Kick-off: vertical take-off surveillance aircraft

Our customer is a utility's inspection service. Its crews watch pipelines and power lines from farm tracks where there is no runway. They need an unmanned aeroplane that takes off and lands vertically, cruises on a wing, and carries a steerable day and thermal camera. It will be a premium product, 60 a year. Time in the air and repair in the field matter more to them than the last saving.

Targets:
- Take-off mass 30 kg with camera and batteries. Up to 5 kg more hangs under the belly on some flights. Other camera turrets of up to 2.4 kg must fit in the nose.
- 60 minutes in the air at 20 m/s or faster without the belly load, including take-off and landing.
- Lift thrust at least 1.4 times the full weight.
- A 3.8 g pull-up in flight and a 3 g landing.
- The camera follows a target all round on the ground below, down to vertical.
- Ready to fly: span up to 4 m, length up to 2.6 m with everything that turns, height up to 1 m. For the van, no piece longer than 2.3 m with propellers off.
- Dust and light showers. Built at 20 °C, it must still fit and fly with its skin 30 K warmer.
- It runs on two of the crews' own packs: 22.2 V, 44 Ah, 82 mm wide, 255 ± 2 mm long, 112 mm high, 4.4 kg each. These are charged off the aircraft and swapped by one person.
- Ground crew can stop the motors and switch everything off from outside. A reset or loose plug at the flight computer must not cut the motors.

We are a light fabrication shop. We have no composite lay-up, and 60 a year won't pay for steel moulds.

# The design

**One propeller can't do both jobs**

The target is 35 kg with the belly load. Without lay-up, I have to build in plastic sheet, printed nylon and aluminium tube, and my estimate for that is 35 kg before the belly load. So I size at 40 kg, or 392 N.

Tilting rotors would save a motor. But a 28-inch lift propeller with 234 mm of pitch runs out of pitch at 0.234 × 80 rev/s = 18.7 m/s, below the cruise speed, and each tilt joint would sit in the lift path. A tail-sitter spoils the camera's view at take-off. I choose four fixed lift rotors and one pusher with 330 mm of pitch, good for 26 m/s.

With 98 N on a 711 mm disc, the ideal power is 98^1.5 / √(2 × 1.225 × 0.397) = 980 W. At 70% efficiency that is 1.4 kW. A 22-inch propeller would need 27% more. I assume 150 N at 4,800 rpm, which asks for 2.66 kW and 5.3 N·m from a motor with a 5.5 N·m peak. Hover then takes 3.0 N·m without the belly load and 3.46 N·m with it, against 3.2 N·m continuous. The loaded hover must therefore stay short.

**Two booms carry lift rotors, legs and tail**

The camera wants the nose, so the cruise propeller goes behind, and a single tail boom would run through its disc. Two booms at 665 mm from the centre line leave room for the 660 mm pusher. They also carry rotors, legs and tail. The rotors are 1,410 mm apart fore and aft, so the wing covers the rear discs by only about 25 mm. They hang under the booms and don't blow on them. The price is blade tips only 270 mm above the ground, and the pusher's tip clears it by 80 mm.

Each rotor leans 1.5° inward. That adds 705 × sin 1.5° = 18 mm of yaw lever to about 35 mm from propeller torque. A dowel in each clamp sets the angle.

The fins rise from the boom ends and a tailplane joins their tops: 0.31 m² at 1.08 m gives a tail volume of about 0.5. Five equal printed lengths of 375 mm make most of both fins and the tailplane.

**A wing that comes off**

The wing has 1.5 m². At a lift coefficient of 1.3 it stalls at 18 m/s fully loaded, so I cruise at 22 m/s. Each outer wing slides on a 35 × 1.2 mm main spar, 415 mm deep into a 39.4 × 2 mm socket tube, and on a shorter rear spar. One M5 screw locks it under a hatch.

The socket is weakest at that screw's hole in its top. At 3.8 g and 40 kg, lift outboard of the keel gives about 465 N·m, and the weight of boom and wing takes off about 185. If the main socket carries it all, a 1.3 mm wall would see 280,000 / 1,150 = 243 MPa, just over the 240 MPa that 6061-T6 guarantees as yield. So the wall is 2 mm, which gives 280,000 / 1,800 = 156 MPa. That leaves the main spar as the weakest, at the socket's mouth: lift gives about 263 N·m there and weight takes off about 81, so 182,000 / 1,040 = 175 MPa.

The skins are ASA, vacuum formed over routed moulds and trimmed on the router. That suits 60 sets a year and asks for halves that lift off a mould, so fuselage and wings split into upper and lower skins, with strips behind the seam. Keels, ribs, webs and stringers are laser-cut from ASA too, so they grow with the skins. Aluminium grows less, and under a hot skin it can stay cool while the ASA grows by about 95 millionths per kelvin. So the sockets are bonded in the port keel only and each outer wing to its spars at one rib, and the other ribs slide. The longest path to a root joint is 805 mm: 805 × 95e-6 × 30 = 2.3 mm. A 2 mm gap would close, so the gap is 3 mm. The end play in the connectors is 3 mm too, as it shrinks as much.

**Landing loads decide the boom**

Each boom has a 50 × 50 × 1.5 mm aluminium beam under the wing and a 40 × 1 mm tube at each end. Full thrust bends a tube by 150 N × 364 mm, or 47 MPa. A 3 g landing on two feet is worse: 589 N × 379 mm at the beam's cut-outs gives 92 MPa. A continuous round tube would save the joints, but the square beam gives flat seats for the wing fittings and room for two speed controllers, which cool through plates on its underside.

Legs, joints, pods and tail pieces are sintered nylon: hollow, curved, and free of tooling. The legs are printed lying down so that the layers run along them. With 34 × 62 mm at the top and a 3 mm wall, I estimate 44 MPa in a leg at 3 g on two feet, which is about all that nylon has. So the legs are a quarter larger in width, depth and wall, except at the foot, where they bend little. That gives about 44 / 1.25³ = 23 MPa. At blade height a leg reaches 329 mm from the boom's middle, so the blade tips clear it by 705 − 356 − 329 = 20 mm.

**Control surfaces and camera**

Four ailerons, two rudders and three elevators share one servo type, rated at 1.2 N·m. An aileron at 22 m/s asks for about 296 Pa × 0.034 m² × 0.09 m × 0.3 = 0.3 N·m. If drag is a tenth of the weight, the pusher needs 34.3 N × 22 m/s / 0.7 = 1.08 kW in cruise, or 2.1 N·m at 4,800 rpm, well inside its 3.2.

The turret pans endlessly on a hollow motor with a slip ring and tilts from 20° up to 110° down. Gears would add play to the picture, so both axes are direct. A 0.8 kg ball that is 5 mm off balance needs 0.04 N·m of the tilt motor's 0.12. Pan has 0.2 N·m and needs about 0.06 N·m for 1.2 kg, 10 mm off centre in a 30° bank. Four soft mounts hold the 1.2 kg at about 15 Hz, far below the rotors' 60 to 80 Hz. How steady the picture is has to be tested.

**Power that stays on in the air and goes off on the ground**

The two packs in series give 44.4 V. Hover without the belly load takes 4 × 1,150 W / 0.85 / 44.4 V = 122 A. The flight computer only pulls the main contactor in. An auxiliary contact then holds it, so a reset or loose plug doesn't drop it. The stop button on the nose opens it, and a master switch in the power hatch shuts everything off.

Motors, controllers, servos, cameras, connectors and propellers are bought. Leads run through the ribs and booms. Floating connectors at wing roots and booms engage as the parts are pushed home. The two plugs in the fin tops are pushed in by hand.

**Building and taking apart**

Keels, decks and bulkheads are slotted and bonded first, then electrics, sockets, lower shell and upper shell. Wings are built on their spars in a jig. In the field, two lock screws, eight boom screws and two elbow screws hold wings, booms and tailplane. The packs lift straight out by their handles under a hatch with quarter-turn studs. A foam pad takes up their length tolerance. Servos come out with their covers, but a wing's looms are closed in for good. A damaged one needs a spare wing. Will the crews carry one?

**Check against the brief**

- Mass 30 kg: missed, at an estimated 35 kg. This is the price of having no lay-up. Will the customer accept 35 kg?
- Belly load 5 kg: four M5 lugs carry it, with 47 N each at 3.8 g, or 4 MPa under each lug's M4 screw in the 3 mm bulkhead. Hover torque is 8% over the continuous rating, so a test of motor temperature must set how long a loaded hover may last.
- Turrets to 2.4 kg: the deck puts about 22 N on each of four screws at 3.8 g. 1.2 kg more moves the balance point 1.2 × 675 / 36 = 22 mm ahead, so trim has to be worked out and tested. Fit isn't shown: which turrets does the customer have, and do they match the deck's four nuts?
- Thrust 1.4 times weight: 600 / 392 = 1.53, to be tested on a stand.
- 60 minutes at 20 m/s: 80% of 1,950 Wh, less 270 Wh for 3 minutes of hover, leaves 1,290 Wh. Cruise takes 1.08 / 0.85 kW and about 0.06 kW for electronics, or 1.33 kW. That gives 58 minutes at 22 m/s and 61 in the air. The margin is thin and the drag a guess, so the drag of legs, pods and stopped rotors has to be worked out and the flight time tested.
- 3.8 g: to be tested. With the belly load I work out 156 MPa in the socket and 175 MPa in the main spar, against 240 MPa at yield, and a proof load must confirm that.
- 3 g landing: to be tested. On two feet the legs see about 23 MPa, half of what nylon has. With both on one boom, up to 1,177 N × 550 mm = 647 N·m reaches the sockets, less what the boom's inertia takes off. Spars and sockets have to be worked out for that.
- Camera coverage: met for views steeper than the front feet, which lie atan(248 / 704) = 19° down, with endless pan and tilt past vertical. At shallow angles legs and rotors cross the view to the side, and the pusher and a belly load cross the view behind. Does the customer need those views?
- Size: met. Span 3.48 of 4 m, length 2.32 of 2.6 m with rotors, height 0.91 of 1 m with the elevators up. The longest piece is a boom, 2.05 of 2.3 m.
- 30 K: to be tested. The starboard wing root keeps 3 − 2.3 = 0.7 mm of its gap for trimming errors, and the connector there as much of its end play. The aluminium nose deck and firewall are bonded into ASA, and those bonds are to be tested.
- Dust and showers: to be tested. Camera ball and hatches are sealed, motors and cooling vents are open.
- Packs: met for fit and for lifting out. Two take 165 of the 167 mm between the hatch's catches, and lengths of 253 to 257 mm squeeze the pad by 2 to 6 mm. The time for a swap is to be tested.
- Reset or loose plug at the flight computer: missed. The power stays on, but the throttle signals come from that computer, so the motors stop until it is back. A second one, with its own sensors and plug, must take over throttles and servos at once. Its place and the switch-over have to be worked out, and the handover is to be tested.
- Stop and switch-off from outside: missed. The circuit does both, but the way to the stop button lies between the front discs, 619 mm apart, so crews need a drill for it. The button must move to the top of a wing, just inside the winglet and 1,600 − 665 − 356 = 579 mm outside the discs. Its seat in the thin skin and its leads' way through the ribs have to be worked out. The leads then pass the wing's plug, and a shake test must show that no contact there drops the main contactor.
- Cost: not costed.

One weakness stays: with four rotors, losing one lift motor in hover loses the aircraft. Crews must therefore start and land it by radio from outside a cleared circle, which also keeps them from the low blades. Its radius has to be worked out from hover height and drift. Will the customer accept such a loss?

**Open points**

- The model that follows still lacks the second flight computer and the moved button. Their mass has to be added to the 35 kg before the customer is asked, and set against the 61 minutes.
- Both hold up its release, and so do the circle's radius and the landing load on the spars.

design.py (build123d, millimetres) builds the pieces and their assembly, and ends with product, the parts list, where each made piece names the folder of its shop programs. Its other words: bodies: what moves as one, the first standing still; joins: how the copies of a body hold; joints: a tree, each at 0 in the pose drawn; loops: pins that close a linkage; cables: drawn only; order: each copy with the way it comes from, and how far; show: about six seconds of the product at work; yearly: how many are made in a year; spec: the ratings, loads, sizes and flows of such a product; drives: what moves each axis; tools: tool points with their payload; balances: it walks, flies, swims or balances. Part 1 of 5:

FILE: design.py
"""Twin-boom VTOL surveillance aircraft: four lift rotors, one pusher, nine control surfaces and a camera turret.

x runs along the span (port is +x), the nose points to -y, the feet stand on z = 0.
Fuselage and wing pieces have z = 0 in the wing plane, boom pieces on the boom's axis, turret pieces in the ball's centre.
"""

import math
from functools import cache

from build123d import *


# ---------------------------------------------------------------- sizes
GLUE, PLAY, ROOM = 0.1, 0.15, 0.2  # a side: bond line, running play, room at a printed socket or spigot
PLY, TRAY_PLY, DECK, PLATE = 3, 6, 2, 3  # stock thicknesses: ASA sheet for the frame, plywood, aluminium decks and plates
GASKET_T, GASKET_GAP = 3, 2  # foam, free and as squeezed
CLEAR = {2: 2.4, 2.9: 3.2, 3: 3.4, 4: 4.5, 5: 5.5}  # clearance holes
PILOT, SMALL_PILOT = 2.3, 1.7  # for tapping screws 2.9 and 2.2
CLINCH = {3: (4.2, 6.3, 1.5), 4: (5.4, 7.9, 2)}  # self-clinching nuts: hole, body, height
GRIP = 0.02  # a plug's contacts spring into their socket, and a knurl bites into its hole
DOWEL_D, DOWEL_L, DOWEL_HOLE = 3, 6, 3.1

# wing and fuselage
WING_Z = 410
LE_Y, TE_Y, TE_SWEEP = -140, 412, 12.5  # straight leading edge; trailing edge at the root
ROOT_X, TIP_X, TAIL_Y = 460, 1645, 483
ROOT_GAP, ROOT_RECESS = 3, 8
BODY_WALL, WING_WALL = 1.8, 0.95  # as formed
SEAM = 0.09  # half the bond line between upper and lower skin
LAP, LAP_T = 12, 0.85  # a strip behind the leading edge laps this far onto each skin
LAP_STRIPS = {"nose": (6, 136), "chine": (150, 222), "root": (228, 448)}  # in the fuselage: from x, to x
TE_TRIM, RUN_OUT = 1.5, 8  # the skins are trimmed this far behind the mould's trailing edge, and the mould runs on
STATIONS = (0.08, 0.3, 0.6, 0.85)  # shares of the chord at which the heights of a section are given
WING_UP, WING_DOWN = (0.057, 0.084, 0.068, 0.031), (0.026, 0.035, 0.025, 0.009)
BODY_ROWS = (  # x, leading edge, trailing edge (None: on the wing's line), heights, depths
    (0, -830, 670, (66, 138, 104, 62), (58, 142, 138, 52)),
    (30, -821, 640, (67, 135, 104, 62), (62, 141, 139, 54)),
    (60, -790, 535, (70, 127, 103, 62), (68, 135, 139, 61)),
    (90, -738, None, (72, 114, 95, 53), (72, 127, 131, 55)),
    (120, -658, None, (67, 94, 80, 36), (70, 109, 109, 35)),
    (150, -545, None, (54, 72, 62, 25), (53, 80, 76, 17)),
    (185, -402, None, (41, 59, 48, 21), (28, 47, 34, 9)),
    (230, -275, None, (36, 53, 43, 19), (18, 27, 19, 6)),
    (285, -193, None, (34, 51, 41, 18), (16, 22, 15, 5)),
    (345, -148, None, (33, 49, 40, 18), (15, 21, 15, 5)),
)
WINGLET_ROWS = (  # outward, upward, cant, leading edge, trailing edge (None: as the wing's tip)
    (0, 0, 0, LE_Y, None), (32, 0, 12, LE_Y, 148), (64, 14, 42, -120, 150), (82, 55, 70, -78, 152),
    (88, 108, 83, -22, 152), (91, 158, 86, 36, 148), (92, 182, 87, 88, 140),
)
VENT_XS, VENT_Y, VENT_W, VENT_L, VENT_H = (304, 400), 8, 72, 130, 8
AERIAL_AT, AERIAL_W, AERIAL_L, AERIAL_H = (-358, 232), 160, 120, 7  # blister under the starboard wing root
AERIAL_FEED = (AERIAL_AT[0] + 40, AERIAL_AT[1])
RANGER_Y, RANGER_D = 275, 62
PITOT_Y, PITOT_Z, PITOT_D, PITOT_L, PITOT_POST_Y = -834, 7, 6, 70, -780
STATIC_Y, STATIC_Z, STATIC_D, STATIC_L = -630, 26, 8, 10  # a flush static port in each flank of the nose
DIPOLE, DIPOLE_Z = (12, 62, 1.6), -116  # upright in the belly, below all metal: width, length, thickness
WHIP_Y, WHIP_L, WHIP_THREAD, BACKUP_RADIO = 300, 160, 6.35, (24, 36, 10)  # on the avionics hatch, SMA 1/4-36
HATCHES = {"Nose": (-553, -445), "Battery": (-417, -101), "Power": (-73, 134), "Avionics": (162, 410)}  # from, to; one over each deck
HATCH_W, HATCH_R, LEDGE = 204, 25, 8
STOP_Y, MASTER_Y, STOP_D = -499, 30, 16
HATCH_BOSSES = {"Nose": (STOP_Y, STOP_D), "Power": (MASTER_Y, STOP_D), "Avionics": (WHIP_Y, WHIP_THREAD)}  # y, and the thread that passes
BOSS_LOW, BOSS_HIGH, SWITCH_NUT = -3, 4, 3
FIELD_HATCHES = ("Battery", "Power")  # opened for each flight, so they have captive quarter-turn studs
STUD_D, STUD_WIRE, STUD_CATCH, CATCH_D = 4, 1, 2.5, 6  # the wire lies this deep in the catch
HATCH_SCREW_X, HATCH_INSET, HATCH_PITCH, HATCH_POST, HATCH_RIB = 50, 14, 110, 12, (1.6, 6.5)  # the rib: thickness, depth
LEDGE_FLOOR, SEAL_SEAT, SEAL_W, SEAL_T, BRACKET_T = -3.8, -2.35, 6, 4, 6.5

# frame
SPAR_Z, MAIN_Y, REAR_Y = 9, -55, 140
MAIN_SOCKET, REAR_SOCKET = (39.4, 2), (35, 1.3)  # diameter, wall; the spars slide in with 0.4 of play
MAIN_SPAR, OUTER_SPAR, REAR_SPAR = (35, 1.2, 45, 1110), (25, 1, 990, 1660), (32, 1.2, 300, 705)  # diameter, wall, from x, to x
LOCK_X, PLUG_L, PLUG_NOSE, LOCK_INSERT = 60, 26, 12, (14, 8, 12)  # the insert: width, height, length
BUSH_LAND = 30  # the bush between main and outer spar bears on this much at each end
KEEL_X, KEEL_END, LAP_Z = 115.5, 440, -20
BULKHEADS = {"Nose": -565, "Front": -400, "Middle": -98, "Rear": 166}
CENTRE_RIBS = (225, ROOT_X - ROOT_RECESS - PLY / 2)
MATE_SPAN, MATE_BACK, MATE_DEPTH, MATE_FLANGE, MATE_EAR = 20, 7, 12, 2, 38  # blind-mate connectors: from seat to seat, behind the seat, engagement
MATE_FLOAT, MATE_END_PLAY, FLOAT_SHOULDER = 0.8, 3, 4  # the plug floats on two shoulder screws, and never bottoms
PANEL_NUT = (5, 9)  # barrel, flange
WING_RIBS = (ROOT_X - ROOT_RECESS + MATE_SPAN + PLY / 2, 690, 880, 1100, 1300, 1520)
STRINGER_T, STRINGER_H = 2, 9
STRINGERS = {  # side, y, and the rib that it ends at; each is halved into the ribs that it crosses
    f"{name} stringer {n + 1}": (side, y, last - 1) for name, side, lines in (
        ("Upper", 1, ((-82, 5), (-28, 6), (18, 6), (64, 5), (110, 5), (170, 3), (230, 2), (290, 2))),
        ("Lower", -1, ((-82, 5), (-28, 6), (64, 5), (110, 3), (170, 3), (240, 2)))) for n, (y, last) in enumerate(lines)}
TRAYS = {  # top, thickness, from y, to y, tabs: the first pair is bonded, the others slide in their slots
    "Radio deck": (56, DECK, -563, -402, (-530, -435)),
    "Battery tray": (-66, TRAY_PLY, -423, -115, (-265, -370, -160)),
    "Power deck": (-62, DECK, -96, 138, (30, -60, 120)),
    "Avionics deck": (-18, DECK, 168, 395, (295, 205)),
}
TAB, TAB_SLIDE, TRAY_ARM = 30, 0.6, 40
FIREWALL_Y, FORMER_Y, FIREWALL_TENON, SPACER_D, SPACER_L = 423.5, 472, (-3, 9), 8, 55  # the tenon: from z, to z
CROSS_T, CROSS_BOLTS = 4, ((50, 16), (-50, 16), (-50, -16), (50, -16))
WING_PLUG_AT = (45, 11)  # y, z
MIXED_PLUG, POWER_PLUG, TAIL_PLUG, TURRET_PLUG = (60, 18, 3.5), (28, 14, 3.5), (31.8, 11.8, 5.8), (24, 12, 3.5)  # length, width, corner radius
BATTERY, STRAP_YS, STRAP_W = (82, 255, 112), (-317.5, -212.5), 25
BATTERY_Y, BATTERY_LEAD_Y, HANDLE = -265, -170, (20, 70, 9)  # straight under the hatch; the handle: width, length, height
PACK_PAD, PAD_GAP = (80, 24, 12), 8  # width, height, thickness: packs of 253 to 257 squeeze it by 2 to 6
PAYLOAD_X, PAYLOAD_LUG, PAYLOAD_SCREW_Z, PAYLOAD_THREAD = 88, (10, 32), 26, 12  # four M5 lugs through the belly: bar, length
PACK_STOP, PACK_STOP_SCREWS, TEE_NUT = (80, 20, 30, 4), ((26, 12), (-26, 12)), (5.5, 5, 15)  # width, foot, height, wall; barrel, its length, flange
BATTERY_PLUG_AT, LOOM_WAY, SOCKET_SHELF = (30, 70), (101, 40, 22), 18  # in the middle bulkhead: x, z, diameter; the shelf's width
UNITS = {  # deck, x, y, width, length, height
    "Video processor": ("Radio deck", -22, -461, 62, 92, 26),
    "Data radio": ("Radio deck", -42, -520, 46, 72, 16),
    "Satellite receiver": ("Radio deck", 48, -520, 50, 50, 18),
    "Fuse holder": ("Power deck", -80, 18, 28, 56, 18),
    "Avionics fuse": ("Power deck", -54, 18, 20, 50, 18),
    "Servo regulator-1": ("Power deck", -40, -55, 34, 50, 16),
    "Servo regulator-2": ("Power deck", 40, -55, 34, 50, 16),
    "Contactor": ("Power deck", -20, 18, 44, 44, 44),
    "Current sensor": ("Power deck", 55, 18, 30, 44, 16),
    "Cruise controller": ("Avionics deck", 55, 335, 40, 88, 20),
    "Autopilot": ("Avionics deck", -40, 335, 46, 72, 20),
}
EAR, EAR_T = 8, 3  # lugs of the bought units
ESC_W, ESC_L, ESC_H, SINK_H = 30, 88, 20, 12  # a lift controller; the fins on the cruise controller
PHASE_XS, PHASE_Z, BULLET_D, BULLET_L = (-9, 0, 9), 13, 5.5, 9.5  # a controller's three sockets
BOBBIN_D, GEL_D, BOBBIN_H = 10, 8, 12  # 2.5 N/mm each under the turret's 1.2 kg: 15 Hz; 0.5 N/mm under the autopilot: 26 Hz; the rotors turn at 60 to 80 Hz
BUS_Y, BUS_GAP, BUS_L, BUS_W, BUS_H, BUS_XS, BUS_FIX = 95, 26, 152, 14, 10, (-54, -27, 0, 27, 54), 70
BUS_T = 5
BOARDS = {"Power board": (-54, 228, 84, 104), "Signal board": (46, 228, 100, 104)}  # x, y, width, length
HEADERS = {  # on each board, from its centre
    "Power board": {"Bus": (-22, -44), "Coil": (18, -44), "Rails": (14, 45), "Turret": (34, -12)},
    "Signal board": {"Starboard servos": (-33, -40), "Regulator A": (-11, -40), "Regulator B": (11, -40), "Port servos": (33, -40),
                     "Starboard": (-26, -4), "Sensor": (0, -4), "Port": (26, -4), "Rails": (-44, 22), "Nose": (44, 22),
                     "Ranger": (-30, 31), "Cruise": (30, 31), "Autopilot": (0, 43)},
}
STUDS = {"Fuse holder": ((0, -15), (0, 15)), "Contactor": ((-11, 0), (11, 0)), "Current sensor": ((0, -12), (0, 12))}
STUD_H, LUG_REACH, LUG_H = 8, 9.5, 14
BOARD_T, BOARD_EDGE, STANDOFF_D, STANDOFF_H = 1.6, 4.5, 4.2, 8

# control surfaces; each has its own frame: x along the hinge, y aft, the horn toward -z
AILERON_XS, AILERON_L, AILERON_CHORD, AILERON_R, HINGE_Z = (985, 1425), 377, 90, 12, 6
END_GAP = 2  # at each end of a surface, for print tolerance and growth in the sun
NOTCH_Y, WEB_Y, ROD_D, THROW = -7, -16, 3, 25
ROD_WALL = 0.5  # the hinge rods are stainless tube
WEB_TAB, WEB_END, SERVO_RIB_X, SERVO_RIB_Y = 8, 5, 56.6, -118
ROD_SEAT_X, ROD_BEND, ROD_GRIP, ROD_SCREW = 1691, 6, 18, (12, 3.1)  # the hinge rod's bent end lies under a screw in the winglet
HORN_L, LINK_L, LINK_T, PIVOT_D = 34, 70, 2, 4
SERVO = (5, 38, -24, 12, 15)  # x from, to; y from, to; thickness
COVER_AT, COVER_W, COVER_L, COVER_T = (17, -6), 66, 52, 1.5
COVER_SCREWS, SERVO_SCREWS = ((-11, -24), (45, -24), (45, 12), (-11, 12)), ((21, -18), (21, 6))
SERVO_PLUG_AT, SERVO_PLUG = (30, -6), (9, 4, 6)  # on the case's back
FRAME_LIP, FRAME_T = 5, 8
PRINT_WALL, PANEL_WALL = 1.0, 0.9

# tail
FIN_HINGE_Y, FIN_Z, FIN_FRONT, FIN_BACK = 1192, 600, -165, 65
FIN_FOIL = (0.045, 0.06, 0.046, 0.021)
PANEL_BAY, PANEL_GAP = 378, 3  # each length has a bay of its own, with room for 0.3% of print tolerance and 30 K
PANEL_L, FLAP_L, FLAP_R, PANEL_SERVO_Z = PANEL_BAY - PANEL_GAP, 359, 8, -4.6
PANEL_SLEEVE = (16, 1.2, 2)  # its one bond to each spar: length, wall, hole for the glue
PANEL_END, PANEL_RIBS, HINGE_LUG, ROD_SEAT = 2.4, (-104, -31, 65, 126), 6.5, 8  # a hinge rod runs on into the elbow
TAIL_WAY_Y = -54  # the leads' way through each length, from the hinge
TAIL_SPARS = ((16, 1, -118), (10, 1, -26))  # diameter, wall, y from the hinge
ELBOW_R, ELBOW_SOCKET, ELBOW_PIN, ELBOW_SEAT, ELBOW_WEBS = 55, 40, 20, 10.2, (20, 2)

# booms
BOOM_X, BOOM_Z, BOOM_D, BOOM_WALL = 665, 355, 40, 1
BEAM, BEAM_WALL, BEAM_R, BEAM_Y, SPIGOT = 50, 1.5, 2, 245, 60
FRONT_END, REAR_END, CONE_START, CONE_END = 760, 1095, 1000, 1263
ESC_Y, HEAT_PLATES, HEAT_W, HEAT_SCREW_X = 118, {"Front": (-235, -47), "Rear": (-33, 212)}, 45, 15
HEAT_SCREW_YS = {"Front": (-180, -55), "Rear": (-22, 180)}
BOOM_PLUG_Y, HARDPOINT_T, HARDPOINT_STEM, HARDPOINT_LUG, BOOM_BOLT_Z, BOOM_BOLT_HOLE = 18, 8, 30, (20, 16), 16.5, 5.3  # the lug: width, length
HARDPOINT_X, HARDPOINT_RING = BEAM / 2 - BEAM_WALL - 0.1 - HARDPOINT_T / 2, 4.5
RIVET_NUT, SHELF_W, SHELF_Z, NODE_DOWEL_Y = (5, 7, 6.5, 6), 40, -7, 200  # the nut: hole, length and bulge as set, countersunk head
PYLON_ROWS, PYLON_SPLIT, PYLON_WALL = ((13, 26, -175, 392), (36, 28.5, -152, 368), (55, 33, -135, 356)), 85, 1.5  # z, half width, from y, to y
NODE_ROWS = ((0, 50, 2.5), (28, 49.5, 9), (62, 47, 19), (96, 43, 21.2))  # y from the beam's end, width, corner radius
LEG_Y, FOOT_D, LEG_TOP, LEG_BOLT_Z = 290, 26, -62, -45  # the foot has room for a stout nylon peg
LEG_SPIGOT, LEG_FILLET, LEG_SEAT, LEG_WALL = (28, 54, 36), 2, 16.5, (3.75, 5.25)  # the wall: at the top, lower down; at 3 g with sideways drift 11 MPa on four feet, 23 on two
PEG_D, PEG_Z, BARB_D, BARB_H, FOOT_BORE = 14, 8, 15.5, 4, 13  # the foot is stretched over a barbed peg as thick as the leg's end
LEG_ROWS = ((293, 0, 42.5, 77.5), (255, 2, 40, 70), (210, 25, 35, 62.5), (150, 66, 29, 52.5), (85, 110, 22.5, 37.5), (20, 154, 15, 19))

# rotors
ROTOR_Y, CANT, LIFT_PROP, PUSHER_PROP, PUSHER_ANGLE = 705, 1.5, (711, 234), (660, 330), 47  # propellers: diameter, pitch
ROTOR_ANGLE = 20
MOTOR_D, MOTOR_H, MOTOR_PCD, HUB_PCD, HUB_D, HUB_H, HUB_PILOT = 92, 38, 40, 23, 36, 14, 10
MOUNT_Z, MOUNT_T, CLAMP_Y, CLAMP_T, CLAMP_SCREW_X = -25, 4, 48, 10, 18
CLAMP_R, CLAMP_SLIT, CLAMP_THREAD, PINCH_X, PINCH_Z = 23.5, 3, 10, 27, 9.5
POD_SCREW, POD_POST_D, POD_WALL, LEAD_Y, LEAD_HOLE = (36, 40), 9, 1.5, 29, 16
POD_ROWS = (  # y, half width, height, depth
    (-80, 3, 2, 3), (-79, 20, 14, 24), (-64, 40, 26, 42), (-32, 56, 30, 45), (0, 60, 32, 45),
    (30, 56, 31, 45), (58, 42, 28, 43), (78, 27, 24, 28), (104, 22, 22, 22),
)

# turret
TURRET_Y, TURRET_Z, BALL_R, BALL_X, BALL_WALL, FACE_Y, BALL_SPLIT = -675, 248, 74, 46, 2, -45, -22
CHEEK_X, CHEEK_SEAT, CHEEK_SCREW, HEAD_Z, HEAD_D, HEAD_H = 70.5, 63.5, (57, 26), 77, 146, 21
CHEEK_RAMP = (24, 30)  # heights between which the cheek's flat runs out
WINDOWS = {"Zoom": (20, 22, 38), "Ranger": (-24, 20, 24), "Thermal": (-12, -26, 38)}  # x, z, diameter
CAMERAS = {"Zoom": (36, 38), "Ranger": (24, 26), "Thermal": (36, 36)}  # width, height
POINTER, CAMERA_BACK, CAMERA_PLATE_SCREWS, BALL_SCREWS = (27, -20, 12), 22, ((26, -36), (-5, 40)), (20, 51)
BALL_RIM, BALL_GROOVE = 6.5, (1.5, 5)  # the flange of both halves, and the seal's groove in it, from the outside
SINK_D, SINK_Y, SINK_BASE, SINK_PINS = 60, 50, 2.5, (2.5, 5.5, 14.5)  # in the ball's back; the pins: diameter, pitch, length
BRIDGE, BRIDGE_Z, BRIDGE_SCREW_X, BRIDGE_THREAD = (30, 10), -4, 9, 8  # takes the cameras' 9 W from their plate to the heat sink
LID_T, LID_SCREW_R, LOOM_SEAL = 2, 66, (8, 5, 3)  # the seal: hole, length, loom
DESICCANT = (-10, -37, 14, 8)  # x, z, diameter, height
TILT_MOTOR, TILT_PCDS, PAN_MOTOR, PAN_PCD, PAN_Z = (42, 17.5), (12, 26), (50, 26), 32, 96
TILT_BEARING, DAMPER_PITCH, RING_PCD = (12, 21, 5), 80, 19  # bearing 6801-2RS, whose lip seals close the ball round the pin
SEAT_RING_D, CAP_D, CAP_T = 27, 40, 1.2
TILT_RANGE, TILT_OVERRUN, TILT_STOP_R, TILT_PEG_D, TILT_POST_D = (-20, 110), 3, 27, 5, 8  # the hard stops lie a little beyond the range
COLLAR_D, COLLAR_RIM, COLLAR_SCREW_R = 178, 84, 82
COLLAR_TOP, COLLAR_WALL, COLLAR_FLOOR, COLLAR_BORE = 141, 1.8, 2.4, 60
TURRET_PLUG_Y, CAMERA_HUB = 57, (14, 10.5, 22, 16, 6)  # x, z, width, height, thickness


# ---------------------------------------------------------------- mould lines
def trailing(x):
    return TE_Y - (abs(x) - ROOT_X) * math.tan(math.radians(TE_SWEEP))


def foil(x, front, back, up, down):
    return (x, front, back, *((back - front) * h for h in up + down))


def wing_row(x):
    return foil(x, LE_Y, trailing(x), WING_UP, WING_DOWN)


HALF_BODY = [*((x, front, back or trailing(x), *up, *down) for x, front, back, up, down in BODY_ROWS), *(wing_row(ROOT_X + dx) for dx in (-55, 0, 55))]
BODY = tuple([(-row[0], *row[1:]) for row in HALF_BODY[:0:-1]] + HALF_BODY)
WING = (wing_row(ROOT_X), wing_row(TIP_X))
FIN = tuple(foil(x, FIN_FRONT, FIN_BACK, FIN_FOIL, FIN_FOIL) for x in (0, PANEL_L))
BAYS = {BODY: (0.75, *range(2, len(BODY) - 2), len(BODY) - 1.75), WING: (-0.02, 1.02)}
SPINE = range(len(BODY) // 2 - 4, len(BODY) // 2 + 5)


@cache
def faired(rows, k):
    """The row at the running number k of a table, on a fair curve from its first row to its last."""
    rows = [[2 * a - b for a, b in zip(rows[0], rows[1])], *rows, [2 * a - b for a, b in zip(rows[-1], rows[-2])]]
    i = max(0, min(int(k), len(rows) - 4))
    t = k - i
    shares = ((1 - t) ** 3 / 6, (3 * t ** 3 - 6 * t * t + 4) / 6, (3 * (t + t * t - t ** 3) + 1) / 6, t ** 3 / 6)
    return tuple(sum(a * b for a, b in zip(shares, column)) for column in zip(*rows[i:i + 4]))


def rise(row, side, s):
    """Height (side 1) or depth (side -1) of a section at the share s of its chord."""
    full = lambda v: math.sqrt(v) * (1 - v)
    heights = row[3:7] if side > 0 else row[7:]
    return full(s) * sum(h / full(a) * math.prod((s - b) / (a - b) for b in STATIONS if b != a) for a, h in zip(STATIONS, heights))


def solve(wrong, low, high):
    """Where the rising function wrong passes zero."""
    for _ in range(34):
        middle = (low + high) / 2
        low, high = (middle, high) if wrong(middle) < 0 else (low, middle)
    return low


@cache
def station(x):
    rows = WING if abs(x) > ROOT_X else BODY
    return rows, solve(lambda k: faired(rows, k)[0] - abs(x), -0.1, len(rows) - 0.9)


def height(x, y, side):
    """How far the inside of the skin lies above (side 1) or below (side -1) the wing plane."""
    row = faired(*station(x))
    return rise(row, side, min(max((y - row[1]) / (row[2] - row[1]), 0), 1))


def point(rows, k, side, t, out=0.0):
    """The point of section k at the share t * t of its chord, moved out from the mould within the section's plane."""
    def on_mould(k, u):
        row = faired(rows, k)
        return Vector(row[0], row[1] + u * u * (row[2] - row[1]), rise(row, side if t else 1, u * u))

    p = on_mould(k, t)
    n = (on_mould(k + 0.001, t) - p).cross(on_mould(k, t + 0.0001) - p).normalized()
    p += Vector(0, n.Y, n.Z * bool(t)) * (out / (1 - n.X ** 2))
    return Vector(p.X, p.Y, side * p.Z)


def curve(rows, k, side, out, back=None):
    """The upper or lower line of section k, from the leading edge to y = back or to the mould's end."""
    row = faired(rows, k)
    end = math.sqrt(((row[2] + RUN_OUT if back is None else back) - row[1]) / (row[2] - row[1]))
    steps = [i / 20 for i in range(21)]
    ways = [(point(rows, k, side, end * (t + 0.001), out) - point(rows, k, side, end * t, out)) * 1000 for t in (0, 1)]
    return Edge.make_spline([point(rows, k, side, end * t, out) for t in steps], ways, parameters=steps, scale=False)


def lofted(section, marks):
    """A solid through section(k), lofted bay by bay between the marks."""
    if len(marks) == 2:
        return Solid.make_loft([section(k) for k in marks], ruled=True)
    bays = [[section(a + (b - a) * j / 4) for j in range(5)] for a, b in zip(marks, marks[1:])]
    sides = [face for bay in bays for face in Shell.make_loft(bay).faces()]
    return Solid(Shell([Face(bays[0][0]), *sides, Face(bays[-1][-1])])).fix()


def mould(rows, side, out=0.0, marks=None):
    """The solid half that a skin is formed over."""
    def section(k):
        crown = curve(rows, k, side, out)
        a, b = crown @ 0, crown @ 1
        return Wire([crown, *Wire.make_polygon([b, (b.X, b.Y, -6 * side), (a.X, a.Y, -6 * side), a], close=False).edges()])

    return lofted(section, marks or BAYS[rows])


@cache
def layer(rows, side, inner, outer, marks=None):
    """The half shell between two distances from the mould."""
    def section(k):
        a, b = curve(rows, k, side, inner), curve(rows, k, side, outer)
        nose = Wire.make_polygon([a @ 0, a @ 0 - Vector(0, 0, side), b @ 0 - Vector(0, 0, side), b @ 0], close=False)
        return Wire([b, Edge.make_line(b @ 1, a @ 1), a, *nose.edges()])

    return lofted(section, marks or BAYS[rows])


def profile(rows, k, out, back):
    """A whole section as a sketch: X is the chord, Y the height."""
    upper, lower = (curve(rows, k, side, out, back) for side in (1, -1))
    return Plane.YZ.offset(faired(rows, k)[0]).to_local_coords(Face(Wire([upper, Edge.make_line(upper @ 1, lower @ 1), lower])))


def cross_section(y, thickness, reach=None):
    """The fuselage's inside at a plate across it, out to x = reach or to the chine, as a sketch."""
    faces = (y - thickness / 2, y + thickness / 2)
    half = reach or solve(lambda x: faired(*station(x))[1] - faces[0], 0, ROOT_X)
    edges = []
    for side in (1, -1):
        def on_skin(u):
            x = half * (u if reach else math.sin(u * math.pi / 2))
            return Vector(x, side * min(height(x, v, side) for v in faces))

        steps = [i / 30 - 1 for i in range(61)]
        ways = [(on_skin(u + 0.001) - on_skin(u - 0.001)) * 500 for u in steps]
        if not reach:
            ways[0], ways[-1] = (Vector(0, s * (on_skin(0.99) * 100).Y) for s in (1, -1))
        line = [on_skin(u) - Vector(0, 0, side).cross(along).normalized() * GLUE for u, along in zip(steps, ways)]
        if not reach:
            line[0], line[-1] = Vector(GLUE - half, 0), Vector(half - GLUE, 0)
        edges.append(Edge.make_spline(line, [ways[0], ways[-1]], parameters=steps, scale=False))
    return Face(Wire(edges + [Edge.make_line(edges[0] @ t, edges[1] @ t) for t in (0, 1) if reach]))


# ---------------------------------------------------------------- drawing aids
def rounded(corners, radius):
    face = Face(Wire.make_polygon(corners))
    return face.fillet_2d(radius, face.vertices())


def opening(corners, radius):
    """A window of any outline; each corner is as round as its two sides allow, up to the radius."""
    points = [Vector(*corner) for corner in corners]
    face = Face(Wire.make_polygon(points))
    for before, corner, after in zip([points[-1], *points], points, [*points[1:], points[0]]):
        a, b = before - corner, after - corner
        most = 0.45 * min(a.length, b.length) * math.tan(math.radians(a.get_angle(b) / 2))
        face = face.fillet_2d(min(radius, math.floor(2 * most) / 2), [face.vertices().sort_by_distance(corner)[0]])
    return face


def window(x0, x1, y0, y1, radius):
    return rounded([(x0, y0), (x1, y0), (x1, y1), (x0, y1)], radius)


def disc(d, x=0, y=0):
    return Face(Wire.make_circle(d / 2, Plane((x, y, 0))))


def arch(half, high, full):
    """Half an oval from (half, 0) over (0, high); full is 0.55 for an ellipse and 0.9 for a rounded box."""
    return [Edge.make_bezier((s * half, 0), (s * half, full * high), (s * full * half, high), (0, high)) for s in (1, -1)]


def wedge(r, tail, tail_r):
    """A control surface's section: the nose circle, the circle at the trailing edge and their tangents."""
    tail = Vector(tail)
    turn = math.degrees(math.acos((r - tail_r) / tail.length))
    along = tail.normalized()
    up, down = (along.rotate(Axis.Z, s * turn) for s in (1, -1))
    return Face(Wire([
        Edge.make_three_point_arc(up * r, along * -r, down * r), Edge.make_line(down * r, tail + down * tail_r),
        Edge.make_three_point_arc(tail + down * tail_r, tail + along * tail_r, tail + up * tail_r), Edge.make_line(tail + up * tail_r, up * r)]))


def boss(d, start, end, mode=Mode.ADD):
    way = Vector(end) - Vector(start)
    add(Solid.make_cylinder(d / 2, way.length, Plane(start, z_dir=way)), mode=mode)


def bore(d, start, end):
    boss(d, start, end, Mode.SUBTRACT)


def pad(sketch, start, end, plane=Plane.XY, mode=Mode.ADD):
    """Extrudes a sketch, or several, from one distance off a plane to another."""
    extrude([plane.offset(start) * face for face in (sketch if isinstance(sketch, list) else [sketch])], end - start, dir=plane.z_dir, mode=mode)


def pocket(sketch, start, end, plane=Plane.XY):
    pad(sketch, start, end, plane, Mode.SUBTRACT)


def bolt_circle(d, count=4, first=45):
    return [(d / 2 * math.cos(math.radians(a)), d / 2 * math.sin(math.radians(a))) for a in range(first, first + 360, 360 // count)]


def corners(x, y):
    return [(x, y), (-x, y), (-x, -y), (x, -y)]


def seat(origin, z_dir=(0, 0, 1), x_dir=None):
    return Plane(origin=origin, x_dir=x_dir, z_dir=z_dir).location


def way(place, direction=(0, 0, 1)):
    return (place * Pos(*direction)).position - place.position


def spot(place, *at):
    return (place * Pos(*at)).position


ALONG_Y = Plane(origin=(0, 0, 0), x_dir=(-1, 0, 0), z_dir=(0, 1, 0))
UP, DOWN, AFT, AHEAD = (0, 0, 1), (0, 0, -1), (0, 1, 0), (0, -1, 0)
HANDS = (1, -1)  # port, starboard
AIR = Pos(0, 0, WING_Z)


# ---------------------------------------------------------------- control surfaces' frames
def aileron_frame(hand, x):
    y = trailing(x) - AILERON_CHORD / math.cos(math.radians(TE_SWEEP))
    return Pos(hand * x, y, HINGE_Z) * Rot(0, 0, -hand * TE_SWEEP)


def servo_frame(hinge):
    """A wing servo lies flat on the lower skin, one link's length ahead of its hinge."""
    y = -LINK_L
    for _ in range(3):
        ends = [y + COVER_AT[1] + s * (COVER_L / 2 + FRAME_LIP) for s in (-1, 1)]
        floor = [GLUE / 2 - HINGE_Z - min(height(p.X, p.Y, -1) for p in (spot(hinge, s * SERVO_RIB_X, v, 0) for s in HANDS)) for v in ends]
        slope = (floor[1] - floor[0]) / (ends[1] - ends[0])
        z = floor[0] + slope * (y - ends[0]) + SERVO[4] / 2 * math.hypot(1, slope)
        y = -math.sqrt(LINK_L ** 2 - z ** 2)
    return Pos(0, y, z) * Rot(math.degrees(math.atan(slope)), 0, 0)


PANEL_SERVO = Pos(0, -math.sqrt(LINK_L ** 2 - PANEL_SERVO_Z ** 2), PANEL_SERVO_Z)
ELBOW_LEG = BOOM_X - 1.5 * PANEL_BAY
TAILPLANE_Z = FIN_Z + PANEL_BAY / 2 + ELBOW_LEG


# ---------------------------------------------------------------- skins
def trailing_trim(hand, reach, notches=()):
    """What the router takes off behind the trailing edge, out to x = reach."""
    inner = ROOT_X - (TAIL_Y + 10 - TE_Y) / math.tan(math.radians(TE_SWEEP)) if reach < TIP_X else ROOT_X - 20
    with BuildSketch() as trim:
        add(Face(Wire.make_polygon([(hand * x, trailing(x) + dy) for x, dy in ((inner, TE_TRIM), (reach, TE_TRIM), (reach, 40), (inner, 40))][::hand])))
        for notch in notches:
            add(notch)
    return trim.face()


def hatch_outline(name, grow=0.0):
    front, back = HATCHES[name]
    return window(-HATCH_W / 2 - grow, HATCH_W / 2 + grow, front - grow, back + grow, HATCH_R + grow)


def vent_outline(x, y, grow=0.0):
    return window(x - VENT_W / 2 - grow, x + VENT_W / 2 + grow, y - VENT_L / 2 - grow, y + VENT_L / 2 + grow, 6 + grow)


def cover_outline(grow=0.0):
    x, y = COVER_AT
    return window(x - COVER_W / 2 - grow, x + COVER_W / 2 + grow, y - COVER_L / 2 - grow, y + COVER_L / 2 + grow, max(4 + grow, 2))


def static_port(hand):
    """Where a port's flange lies on the nose, with z out of the skin."""
    x = solve(lambda v: STATIC_Z - height(v, STATIC_Y, 1), 0, CENTRE_RIBS[0])
    slope = lambda dx, dy: (height(x + dx, STATIC_Y + dy, 1) - height(x - dx, STATIC_Y - dy, 1)) / (2 * (dx + dy))
    out = Vector(-hand * slope(0.1, 0), -slope(0, 0.1), 1).normalized()
    return seat(Vector(hand * x, STATIC_Y, STATIC_Z) + out * (BODY_WALL + GLUE), out)


PAYLOAD_WALLS = {"Middle": 1, "Rear": -1}  # the side of each bulkhead that its lugs lie on


def payload_lug(name, hand):
    """The foot of a lug, just proud of the belly."""
    y = BULKHEADS[name] + PAYLOAD_WALLS[name] * (PLY + PAYLOAD_LUG[0]) / 2
    return hand * PAYLOAD_X, y, -math.ceil(height(PAYLOAD_X - PAYLOAD_LUG[0] / 2, y, -1) + BODY_WALL + 1)


def shell_cuts(side):
    """The trimmed edges and the openings of a fuselage shell."""
    edges = [trailing_trim(hand, ROOT_X + 20) for hand in HANDS]
    if side > 0:
        return edges, [hatch_outline(name, 0.5) for name in HATCHES]
    vents = [vent_outline(hand * x, VENT_Y, GLUE) for hand in HANDS for x in VENT_XS]
    half = PAYLOAD_LUG[0] / 2 + 1.2
    lugs = [Pos(*payload_lug(name, hand)[:2]) * window(-half, half, -half, half, 3.5) for name in PAYLOAD_WALLS for hand in HANDS]
    return edges, [disc(COLLAR_D + 1, 0, TURRET_Y), *vents, *lugs, disc(RANGER_D + 2 * GLUE, 0, RANGER_Y), disc(12, *AERIAL_FEED)]


def wing_cuts(hand, side):
    """The trimmed edge and the openings of a wing skin."""
    flat = lambda place: Pos(place.position.X, place.position.Y) * Rot(0, 0, -hand * TE_SWEEP)
    hinges, notch = [aileron_frame(hand, x) for x in AILERON_XS], AILERON_L / 2 + END_GAP + 0.5
    edge = trailing_trim(hand, TIP_X + 20, [flat(hinge) * window(-notch, notch, NOTCH_Y, AILERON_CHORD + 20, 4) for hinge in hinges])
    if side > 0:
        return [edge], []
    x, wide, long = hand * BOOM_X, HARDPOINT_T / 2 + 1, HARDPOINT_STEM / 2 + 6
    slots = [Pos(x + s * HARDPOINT_X, y) * window(-wide, wide, -long, long, 3.5) for y in (MAIN_Y, REAR_Y) for s in HANDS]
    covers = [flat(hinge * servo_frame(hinge) * Pos(0, 0, -SERVO[4] / 2 - 0.5)) * cover_outline(0.3) for hinge in hinges]
    return [edge], [*slots, Pos(x, 0) * boom_plug_window(1, flange=True), *covers]


def make_shell(side):
    """Fuselage and centre wing, upper (side 1) or lower half."""
    with BuildPart() as shell:
        add(layer(BODY, side, 0, BODY_WALL))
        with Locations((0, TAIL_Y, side * SEAM)):
            Box(2 * ROOT_X, 1500, 200, align=(Align.CENTER, Align.MAX, Align.MIN if side > 0 else Align.MAX), mode=Mode.INTERSECT)
        pocket(sum(shell_cuts(side), []), -200, 200)
        if side > 0:
            bore(PITOT_D + 2 * GLUE, (0, BODY_ROWS[0][1] - 10, PITOT_Z), (0, BODY_ROWS[0][1] + 20, PITOT_Z))
            for port in map(static_port, HANDS):
                bore(STATIC_D + 2 * GLUE, spot(port, 0, 0, -5), spot(port, 0, 0, 2))
    return shell.part


def make_wing_skin(hand, side):
    with BuildPart() as skin:
        add(layer(WING, side, 0, WING_WALL))
        with Locations((ROOT_X + ROOT_GAP, 0, side * SEAM)):
            Box(TIP_X - ROOT_X - ROOT_GAP, 1000, 100, align=(Align.MIN, Align.CENTER, Align.MIN if side > 0 else Align.MAX), mode=Mode.INTERSECT)
        if hand < 0:
            mirror(about=Plane.YZ, mode=Mode.REPLACE)
        pocket(sum(wing_cuts(hand, side), []), -100, 100)
    return skin.part


def lap_section(rows, k, gap, thickness, back):
    """A strip's section inside the leading edge; back(side) is the y at which it ends on the upper or lower skin."""
    (a, b), (c, d) = ([curve(rows, k, side, out, back(side)) for side in (1, -1)] for out in (-gap, -gap - thickness))
    return Wire([a, Edge.make_line(a @ 1, c @ 1), c, d, Edge.make_line(d @ 1, b @ 1), b])


def make_lap_strip(name, hand):
    """Lines up the two fuselage shells along their seam, and joins them."""
    def section(k):
        row = faired(BODY, k)
        back = lambda side: row[1] + solve(lambda y: rise(row, side, y / (row[2] - row[1])) - LAP, 0, LAP)
        return lap_section(BODY, k, ROOM, PRINT_WALL, back)

    first, last = (station(x)[1] for x in LAP_STRIPS[name])
    with BuildPart() as strip:
        add(lofted(section, (first, *range(math.ceil(first + 0.2), math.ceil(last - 0.2)), last)))
        before, end = (point(BODY, last - back, 1, 0) for back in (0.04, 0.02))
        split(bisect_by=Plane(end, z_dir=end - before), keep=Keep.BOTTOM)
        if hand < 0:
            mirror(about=Plane.YZ, mode=Mode.REPLACE)
    return strip.part


EDGE_STRIP_XS = (WING_RIBS[0] + PLY, TIP_X - 18)


def make_edge_strip(hand):
    """Lines up a wing's two skins along the leading edge, and closes the torsion box."""
    with BuildPart() as strip:
        add(lofted(lambda k: lap_section(WING, k, GLUE, LAP_T, lambda side: LE_Y + 2 * LAP), [station(x)[1] for x in EDGE_STRIP_XS]))
        split(bisect_by=ALONG_Y.offset(LE_Y + LAP), keep=Keep.BOTTOM)
        if hand < 0:
            mirror(about=Plane.YZ, mode=Mode.REPLACE)
    return strip.part


def rod_seat():
    """The floor of the recess in the port winglet: z runs outward along the hinge rod, x ahead."""
    hinge = aileron_frame(1, AILERON_XS[-1])
    along = way(hinge, (1, 0, 0))
    return Plane(hinge.position + along * ((ROD_SEAT_X - hinge.position.X) / along.X), way(hinge, AHEAD), along)


def make_winglet(hand):
    rows = tuple((*row[:4], row[4] or trailing(TIP_X)) for row in WINGLET_ROWS)

    def section(k, out, short):
        dx, dz, cant, front, back = faired(rows, k)
        ends = tuple(foil(x, front + short * k / 10, back, WING_UP, WING_DOWN) for x in (0, 1))
        plane = Plane((TIP_X + GLUE + dx, 0, dz), (0, 1, 0), Vector(1, 0, 0).rotate(Axis.Y, -cant))
        return (plane * profile(ends, 0, out, back - short)).outer_wire()

    (d, _, _, end), floor, half = OUTER_SPAR, rod_seat(), ROD_D / 2 + ROOM
    recess = lambda wall: window(-3 - wall, ROD_GRIP + 2 + wall, -ROD_SCREW[1] - 3.5 - wall, 3 + wall, 2 + wall)
    outside = lofted(lambda k: section(k, WING_WALL, 0), range(len(rows)))
    with BuildPart(mode=Mode.PRIVATE) as block:
        pad(recess(PRINT_WALL), -12, 40, floor)
        pad(disc(ROD_D + 4), -26, -12, floor)
        add(lofted(lambda k: section(k, WING_WALL - PRINT_WALL / 2, 4), range(len(rows) - 2)), mode=Mode.INTERSECT)
    with BuildPart() as tip:
        add(outside)
        add(lofted(lambda k: section(k, WING_WALL - PRINT_WALL, 8), (0.45, *range(1, len(rows) - 1), len(rows) - 1.3)), mode=Mode.SUBTRACT)
        loft([Plane.YZ.offset(x) * profile(*station(x), -GLUE, 20) for x in (TIP_X - 16, TIP_X + 2 * GLUE)], ruled=True)
        bore(d + 2 * ROOM, (TIP_X - 20, MAIN_Y, SPAR_Z), (end + 4, MAIN_Y, SPAR_Z))
        pocket([window(-118, MAIN_Y - 17, -5, 13, 5), window(MAIN_Y + 17, 14, -5, 18, 5)], TIP_X - 20, TIP_X + 24, Plane.YZ)
        pocket(window(26, 80, -1, 9, 4), TIP_X + 2, TIP_X + 24, Plane.YZ)
        add(block.part)
        pocket(recess(0), 0, 60, floor)
        pocket(window(-half, ROD_GRIP + 1, -half, half, 1), -ROD_D - ROOM, 0, floor)
        pocket(window(-half, ROD_BEND + 1, -half, half, 1), -ROD_D - ROD_BEND, 0, floor)
        pocket(disc(2 * half - 0.1), -60, 0, floor)
        pocket(disc(PILOT, ROD_SCREW[0], -ROD_SCREW[1]), -10.5, 0, floor)
        if hand < 0:
            mirror(about=Plane.YZ, mode=Mode.REPLACE)
    return tip.part


# ---------------------------------------------------------------- hatches and fittings on the fuselage
def hatch_screws(name):
    """Two at each end and a row along each side: x, y, z, and the turn that points y to the hatch's edge."""
    front, back = HATCHES[name]
    count = round((back - front) / HATCH_PITCH)
    ends = [(hand * HATCH_SCREW_X, y, turn) for y, turn in ((front + HATCH_INSET, 180), (back - HATCH_INSET, 0)) for hand in HANDS]
    sides = [(hand * (HATCH_W / 2 - HATCH_INSET), front + (back - front) * (n + 0.5) / count, -90 * hand) for n in range(count) for hand in HANDS]
    return [(x, y, height(x, y, 1), turn) for x, y, turn in ends + sides]


def make_hatch(name):
    """A rib runs round its underside just inside the seal, from screw post to screw post."""
    with BuildPart(mode=Mode.PRIVATE) as rib:
        add(layer(BODY, 1, -HATCH_RIB[1], 1.2, SPINE))
        pad(hatch_outline(name, -LEDGE - 1) - hatch_outline(name, -LEDGE - 1 - HATCH_RIB[0]), 0, 200, mode=Mode.INTERSECT)
    with BuildPart() as hatch:
        add(layer(BODY, 1, 0.55, 2, SPINE))
        pad(hatch_outline(name), 0, 200, mode=Mode.INTERSECT)
        add(rib.part)
        with Locations([at[:3] for at in hatch_screws(name)]):
            with Locations((0, 0, 4)):
                Cylinder(9 / 2, HATCH_POST + 4, align=(Align.CENTER, Align.CENTER, Align.MAX))
                Cylinder(7 / 2, 4, align=(Align.CENTER, Align.CENTER, Align.MIN), mode=Mode.SUBTRACT)
            Cylinder(CLEAR[STUD_D if name in FIELD_HATCHES else 3] / 2, 3 * HATCH_POST, mode=Mode.SUBTRACT)
        if name in HATCH_BOSSES:
            on_boss, d = Plane(hatch_boss(name)), HATCH_BOSSES[name][1]
            pad(disc(d + 10), BOSS_LOW, BOSS_HIGH, on_boss)
            pocket(disc(d + 2 * ROOM), BOSS_LOW, BOSS_HIGH, on_boss)
    return hatch.part


def hatch_boss(name):
    y = HATCH_BOSSES[name][0]
    return Pos(0, y, height(0, y, 1))


def hatch_bracket(x, y, z, turn, hole):
    """Hangs from the ledge, reaches under the hatch's rib and holds the insert or the catch at x, y, z."""
    post = Plane(Pos(x, y, z) * Rot(0, 0, turn))
    a, b, c = (Vector(p.X, p.Y, height(p.X, p.Y, 1) + LEDGE_FLOOR + 0.5) for p in (post.from_local_coords(at) for at in ((5, 9), (-5, 9), (0, 12))))
    with BuildPart(mode=Mode.PRIVATE) as bracket:
        pad(window(-5, 5, 6.5, 12, 1), -HATCH_POST - 7, 9, post)
        split(bisect_by=Plane(a, z_dir=(c - a).cross(b - a)), keep=Keep.BOTTOM)
        pad(window(-4.5, 4.5, -4.5, 11, 4), -HATCH_POST - BRACKET_T, -HATCH_POST, post)
        pocket(disc(hole), -HATCH_POST - 7, -HATCH_POST, post)
    return bracket.part


def make_ledge(name):
    """The rim that a hatch lies on, bonded under the shell."""
    with BuildPart() as ledge:
        add(layer(BODY, 1, LEDGE_FLOOR, -GLUE, SPINE))
        pad(hatch_outline(name, LEDGE + 2) - hatch_outline(name, -LEDGE), 0, 200, mode=Mode.INTERSECT)
        with BuildPart(mode=Mode.SUBTRACT):
            add(layer(BODY, 1, SEAL_SEAT, SEAL_SEAT + SEAL_T, SPINE))
            pad(hatch_outline(name), 0, 200, mode=Mode.INTERSECT)
        add([hatch_bracket(*at, CATCH_D if name in FIELD_HATCHES else 4) for at in hatch_screws(name)])
    return ledge.part


def make_hatch_seal(name):
    """Foam tape at its free thickness; the hatch squeezes it by 28%."""
    with BuildPart() as seal:
        add(layer(BODY, 1, SEAL_SEAT, SEAL_SEAT + SEAL_T, SPINE))
        pad(hatch_outline(name, 0.5 + SEAL_W - LEDGE) - hatch_outline(name, 0.5 - LEDGE), 0, 200, mode=Mode.INTERSECT)
    return seal.part


def make_hatch_stud():
    """Its slot passes over the catch's wire, and a quarter turn hooks it under the wire; its head bears on z = 0."""
    wire, slot = -HATCH_POST - 4 - STUD_CATCH, STUD_WIRE + 0.2  # the ring that keeps it in its hatch is left undrawn
    with BuildPart() as stud:
        boss(6.8, (0, 0, 0), (0, 0, 2))
        chamfer(stud.edges().sort_by(Axis.Z)[-1], 0.6)
        boss(STUD_D, (0, 0, wire - 3), (0, 0, 0))
        pocket(Face(Wire.make_rect(8, 1)), 1, 2)
        pocket(Face(Wire.make_rect(slot, 2 * STUD_D)), wire - 3, wire)
        for s in HANDS:
            pocket(Pos(s * (STUD_D - slot) / 2, -s * (STUD_D - slot) / 2) * Face(Wire.make_rect(STUD_D, STUD_D)), wire - STUD_WIRE / 2 + GRIP, wire + slot / 2)
    return stud.part


def make_stud_catch():
    """A flanged bush with a spring wire across its bore; its top is z = 0."""
    with BuildPart() as catch:
        boss(CATCH_D + 2 * GRIP, (0, 0, -BRACKET_T), (0, 0, 0))  # its knurl, which bites 0.25 into the nylon, is left undrawn
        boss(CATCH_D + 2, (0, 0, -BRACKET_T - 0.6), (0, 0, -BRACKET_T))
        Hole(STUD_D / 2 + ROOM)
        boss(STUD_WIRE, (0.4 - CATCH_D / 2, 0, -STUD_CATCH), (CATCH_D / 2 - 0.4, 0, -STUD_CATCH))
    return catch.part


def make_vent_grille():
    """Its louvres scoop cooling air in; the air passes the ribs and keels, the decks and the firewall, and leaves round the pusher's motor."""
    with BuildPart() as grille:
        pad(vent_outline(0, 0) - vent_outline(0, 0, -2), 0, VENT_H)
        with BuildSketch(Plane.YZ):
            with Locations((0, VENT_H / 2)), GridLocations(11, 1, 11, 1):
                Rectangle(11, 1.2, rotation=32)
        extrude(amount=VENT_W / 2 - 1, both=True)
    return grille.part


AERIAL_Z = -height(AERIAL_AT[0] + AERIAL_W / 2, AERIAL_AT[1] - AERIAL_L / 2, -1) - BODY_WALL - AERIAL_H / 2
AERIAL_PLANE = Plane((*AERIAL_AT, AERIAL_Z + 2), (1, 0, 0), (0, -0.06, 1))


def make_aerial_cover():
    with BuildPart() as cover:
        for grow, floor, mode in ((0, 0, Mode.ADD), (-4, 1.2, Mode.SUBTRACT)):
            sizes = [(AERIAL_W / 2 + grow - inset, AERIAL_L / 2 + grow - inset, 14 + grow - inset, z) for inset, z in ((4, floor), (-2, 14 + floor))]
            loft([AERIAL_PLANE.offset(z) * window(-w, w, -l, l, r) for w, l, r, z in sizes], mode=mode)
        add(mould(BODY, -1, BODY_WALL + GLUE, (1.25, 2, 3, 4, 5)), mode=Mode.SUBTRACT)
        split(bisect_by=Plane.XY.offset(-3), keep=Keep.BOTTOM)
    return cover.part


def make_aerial():
    with BuildPart() as aerial:
        pad(window(-50, 50, -35, 35, 3), 0, 1.6)
    return aerial.part


def make_dipole():
    width, length, thickness = DIPOLE
    with BuildPart() as dipole:
        pad(window(-width / 2, width / 2, -length / 2, length / 2, 1), 0, thickness)
    return dipole.part


def make_backup_radio():
    """Hangs under a hatch by its aerial socket; its top is z = 0."""
    width, length, high = BACKUP_RADIO
    with BuildPart() as radio:
        pad(window(-width / 2, width / 2, -length / 2, length / 2, 3), -high, 0)
        boss(WHIP_THREAD, (0, 0, 0), (0, 0, BOSS_HIGH - BOSS_LOW + 6))
    return radio.part


def make_whip():
    with BuildPart() as whip:
        with BuildSketch(Plane.XZ):
            Polygon((0, 7), (WHIP_THREAD / 2, 7), (WHIP_THREAD / 2, 0), (5.5, 0), (5.5, 16), (3.5, 30), (2.5, WHIP_L - 1), (1.5, WHIP_L), (0, WHIP_L), align=None)
        revolve(axis=Axis.Z)
    return whip.part


RANGER_PLACE = seat((0, RANGER_Y, -height(0, RANGER_Y, -1)))


RANGER_SCREWS, RANGER_CAP_SCREWS = ((23, 0), (-23, 0)), ((0, 25.5), (0, -25.5))

def make_ranger_housing():
    """A ring bonded into the belly; its cap comes off from below with the altimeter."""
    with BuildPart() as housing:
        pad(disc(RANGER_D) - disc(RANGER_D - 4), -9, 16)
        pad([disc(9, *at) for at in RANGER_CAP_SCREWS], -9, 0)
        pocket([disc(PILOT, *at) for at in RANGER_CAP_SCREWS], -9, 0)
    return housing.part


def make_ranger_cap():
    with BuildPart() as cap:
        boss(RANGER_D, (0, 0, -14), (0, 0, -9))
        chamfer(cap.edges().sort_by(Axis.Z)[0], 1.5)
        pocket([window(-17, 17, -8, 8, 7), *(disc(CLEAR[2.9], *at) for at in RANGER_CAP_SCREWS)], -14, -9)
        pocket([disc(6.2, *at) for at in RANGER_CAP_SCREWS], -14, -11.5)
        pad([disc(8, *at) for at in RANGER_SCREWS], -9, -5)
        pocket([disc(PILOT, *at) for at in RANGER_SCREWS], -13, -5)
    return cap.part


def make_ranger():
    with BuildPart() as ranger:
        pad(window(-18, 18, -11, 11, 3), -3, 20)
        pad(window(-27, 27, -4, 4, 3), 0, 2.5)
        pad([disc(13, 8 * hand) for hand in HANDS], -7, -3)
        pocket([disc(CLEAR[2.9], *at) for at in RANGER_SCREWS], 0, 3)
    return ranger.part


def make_pitot():
    """Its mouth is z = 0."""
    with BuildPart() as pitot:
        boss(PITOT_D, (0, 0, -PITOT_L), (0, 0, 0))
        chamfer(pitot.edges().filter_by(GeomType.CIRCLE), 0.8)
        Hole(2 / 2)
    return pitot.part


def make_static_port():
    """Its flange lies on the skin at z = 0."""
    with BuildPart() as port:
        boss(2 * STATIC_D, (0, 0, 0), (0, 0, 0.8))
        chamfer(port.edges().sort_by(Axis.Z)[-1], 0.5)
        boss(STATIC_D, (0, 0, -4), (0, 0, 0))
        boss(3, (0, 0, -STATIC_L), (0, 0, -4))
        Hole(1.2 / 2)
    return port.part


def make_pitot_post():
    foot = NOSE_DECK_Z + DECK - PITOT_Z
    with BuildPart() as post:
        with BuildSketch():
            Polygon((-22, foot), (22, foot), (9, 0), (-9, 0), align=None)
            Circle(9)
        extrude(amount=TRAY_PLY / 2, both=True)
        Hole(PITOT_D / 2 + GLUE)
    return post.part


def make_stop_switch():
    with BuildPart() as switch:
        boss(STOP_D + 6, (0, 0, 0), (0, 0, 8))
        fillet(switch.edges().sort_by(Axis.Z)[-1], 4)
        boss(STOP_D, (0, 0, -14), (0, 0, 0))
        boss(STOP_D - 2, (0, 0, -28), (0, 0, -14))
    return switch.part


def make_master_switch():
    """Comes through its hatch from below; the top of its case is z = 0."""
    top = BOSS_HIGH - BOSS_LOW + 4
    with BuildPart() as switch:
        pad(window(-13, 13, -9, 9, 2), -20, 0)
        boss(STOP_D, (0, 0, 0), (0, 0, top))
        add(Solid.make_cone(6, 3, 15, Plane((0, 0, top))))
    return switch.part


def make_switch_nut():
    with BuildPart() as nut:
        with BuildSketch():
            RegularPolygon(9.5, 6, major_radius=False)
            Circle(STOP_D / 2, mode=Mode.SUBTRACT)
        extrude(amount=SWITCH_NUT)
    return nut.part


# ---------------------------------------------------------------- frame: flat pieces lie in XY, half their thickness to each side
def lightening(x, y0, y1, margin=7):
    """A window in a rib, which follows the section."""
    return rounded([(y, side * (height(x, y, side) - margin)) for y, side in ((y0, -1), (y1, -1), (y1, 1), (y0, 1))], 4)


def plug_cut(size, x, y, room=GLUE):
    return Face(Wire.make_rect(size[0] + 2 * room, size[1] + 2 * room, Plane((x, y, 0))))


KEEL_BAYS = (  # corners of each window: y, z
    ((-548, -60), (-414, -80), (-414, 42), (-548, 42)), ((-505, 64), (-390, 64), (-390, 78), (-470, 73)),
    ((-380, -58), (-298, -58), (-298, 78), (-380, 76)), ((-284, -58), (-206, -58), (-206, 76), (-284, 78)), ((-192, -58), (-116, -58), (-116, 68), (-192, 74)),
    ((-330, -80), (-112, -80), (-112, -106), (-200, -104), (-330, -95)), ((-84, -74), (120, -74), (0, -99), (-84, -105)),
    ((-84, -52), (-30, -52), (-30, -28), (-84, -28)), ((-16, -52), (106, -52), (106, 54), (-16, 66)), ((120, -52), (154, -52), (154, -24), (120, -24)),
    ((182, -8), (290, -8), (290, 28), (182, 46)), ((182, -30), (182, -62), (275, -36), (275, -30)), ((304, -8), (372, -6), (372, 12), (304, 25)),
)


def make_keel():
    """Bonded to both shells, which are its flanges. The spar sockets are bonded in the port keel, and slide in the other and in the ribs."""
    x = KEEL_X + PLY / 2
    with BuildPart() as keel:
        with BuildSketch():
            add(profile(*station(x), -GLUE, KEEL_END))
            split(bisect_by=Plane.YZ.offset(BULKHEADS["Nose"] + PLY / 2 + GLUE))
            for y in list(BULKHEADS.values())[1:]:
                with Locations((y, LAP_Z)):
                    Rectangle(PLY + 2 * GLUE, 200, align=(Align.CENTER, Align.MAX), mode=Mode.SUBTRACT)
            for top, thickness, _, _, tabs in TRAYS.values():
                add([plug_cut((TAB + 2 * TAB_SLIDE * (y != tabs[0]), thickness), y, top - thickness / 2) for y in tabs], mode=Mode.SUBTRACT)
            add([disc(d + 2 * GLUE, y, SPAR_Z) for d, y in ((MAIN_SOCKET[0], MAIN_Y), (REAR_SOCKET[0], REAR_Y))], mode=Mode.SUBTRACT)
            with Locations((FIREWALL_Y, sum(FIREWALL_TENON) / 2)):
                Rectangle(PLATE + 2 * GLUE, FIREWALL_TENON[1] - FIREWALL_TENON[0] + 2 * GLUE, mode=Mode.SUBTRACT)
            add([opening(bay, 10) for bay in KEEL_BAYS], mode=Mode.SUBTRACT)
        extrude(amount=PLY / 2, both=True)
    return keel.part


BULKHEAD_BAYS = {  # the port half of each window: x, z; one that starts and ends at x = 0 lies across the middle
    "Nose": (((0, -88), (72, -84), (112, -50), (128, 0), (116, 44), (0, 44)), ((0, 62), (94, 62), (60, 91), (0, 98))),
    "Front": (((0, -124), (56, -120), (98, -98), (98, -86), (0, -86)), ((128, -60), (156, -30), (156, 36), (128, 62))),
    "Middle": (((0, -78), (100, -78), (100, 22), (84, 22), (84, 50), (0, 50)), ((10, -141), (76, -130), (76, -90), (10, -90)),
               ((128, -84), (168, -46), (210, -22), (210, 42), (128, 68))),
    "Rear": (((0, -104), (76, -86), (76, -60), (100, -60), (100, -30), (0, -30)), ((0, -10), (100, -10), (100, 18), (0, 18)), ((128, -54), (168, -28), (210, -12), (210, 32), (128, 46))),
}


def make_bulkhead(name):
    """The front one is an open cradle that the battery tray lies in; the middle and the rear one carry the payload lugs."""
    y, inside = BULKHEADS[name], KEEL_X - PLY / 2
    with BuildPart() as bulkhead:
        with BuildSketch():
            add(cross_section(y, PLY, {"Nose": None, "Front": 168}.get(name, CENTRE_RIBS[0] - PLY / 2 - GLUE)))
            for port in BULKHEAD_BAYS[name]:
                starboard = [(-x, z) for x, z in port[::-1]]
                bays = [port, starboard] if port[0][0] else [[*port[1:-1], *starboard[1:-1]]]
                add([opening(bay, 8) for bay in bays], mode=Mode.SUBTRACT)
            if name != "Nose":
                with Locations([(hand * KEEL_X, LAP_Z) for hand in HANDS]):
                    Rectangle(PLY + 2 * GLUE, 200, align=(Align.CENTER, Align.MIN), mode=Mode.SUBTRACT)
                top = {"Front": TRAYS["Battery tray"][0] - TRAY_PLY - GLUE, "Middle": BATTERY_PLUG_AT[1] + 14, "Rear": 30}[name]
                with Locations((0, top)):
                    Rectangle(2 * inside, 300, align=(Align.CENTER, Align.MIN), mode=Mode.SUBTRACT)
            if name in PAYLOAD_WALLS:
                add([disc(CLEAR[4], hand * PAYLOAD_X, payload_lug(name, hand)[2] + PAYLOAD_SCREW_Z) for hand in HANDS], mode=Mode.SUBTRACT)
            if name == "Middle":
                add([plug_cut(POWER_PLUG, hand * BATTERY_PLUG_AT[0], BATTERY_PLUG_AT[1]) for hand in HANDS], mode=Mode.SUBTRACT)
                add([disc(LOOM_WAY[2], hand * LOOM_WAY[0], LOOM_WAY[1]) for hand in HANDS], mode=Mode.SUBTRACT)
        extrude(amount=PLY / 2, both=True)
    return bulkhead.part


def make_socket_shelf():
    """Lies under the battery sockets, and takes the push on them to the keels."""
    with BuildPart() as shelf:
        with BuildSketch():
            Rectangle(2 * (KEEL_X - GLUE) - PLY, SOCKET_SHELF)
        extrude(amount=PLY / 2, both=True)
    return shelf.part


def make_payload_lug():
    """Screwed and bonded to a bulkhead; a payload is screwed to its foot at z = 0."""
    bar, length = PAYLOAD_LUG
    with BuildPart() as lug:
        Box(bar, bar, length, align=(Align.CENTER, Align.CENTER, Align.MIN))
        bore(5, (0, 0, 0), (0, 0, PAYLOAD_THREAD))
        bore(4.2, (0, 0, 0), (0, 0, PAYLOAD_THREAD + 2.5))
        bore(4, (0, -bar, PAYLOAD_SCREW_Z), (0, bar, PAYLOAD_SCREW_Z))
    return lug.part
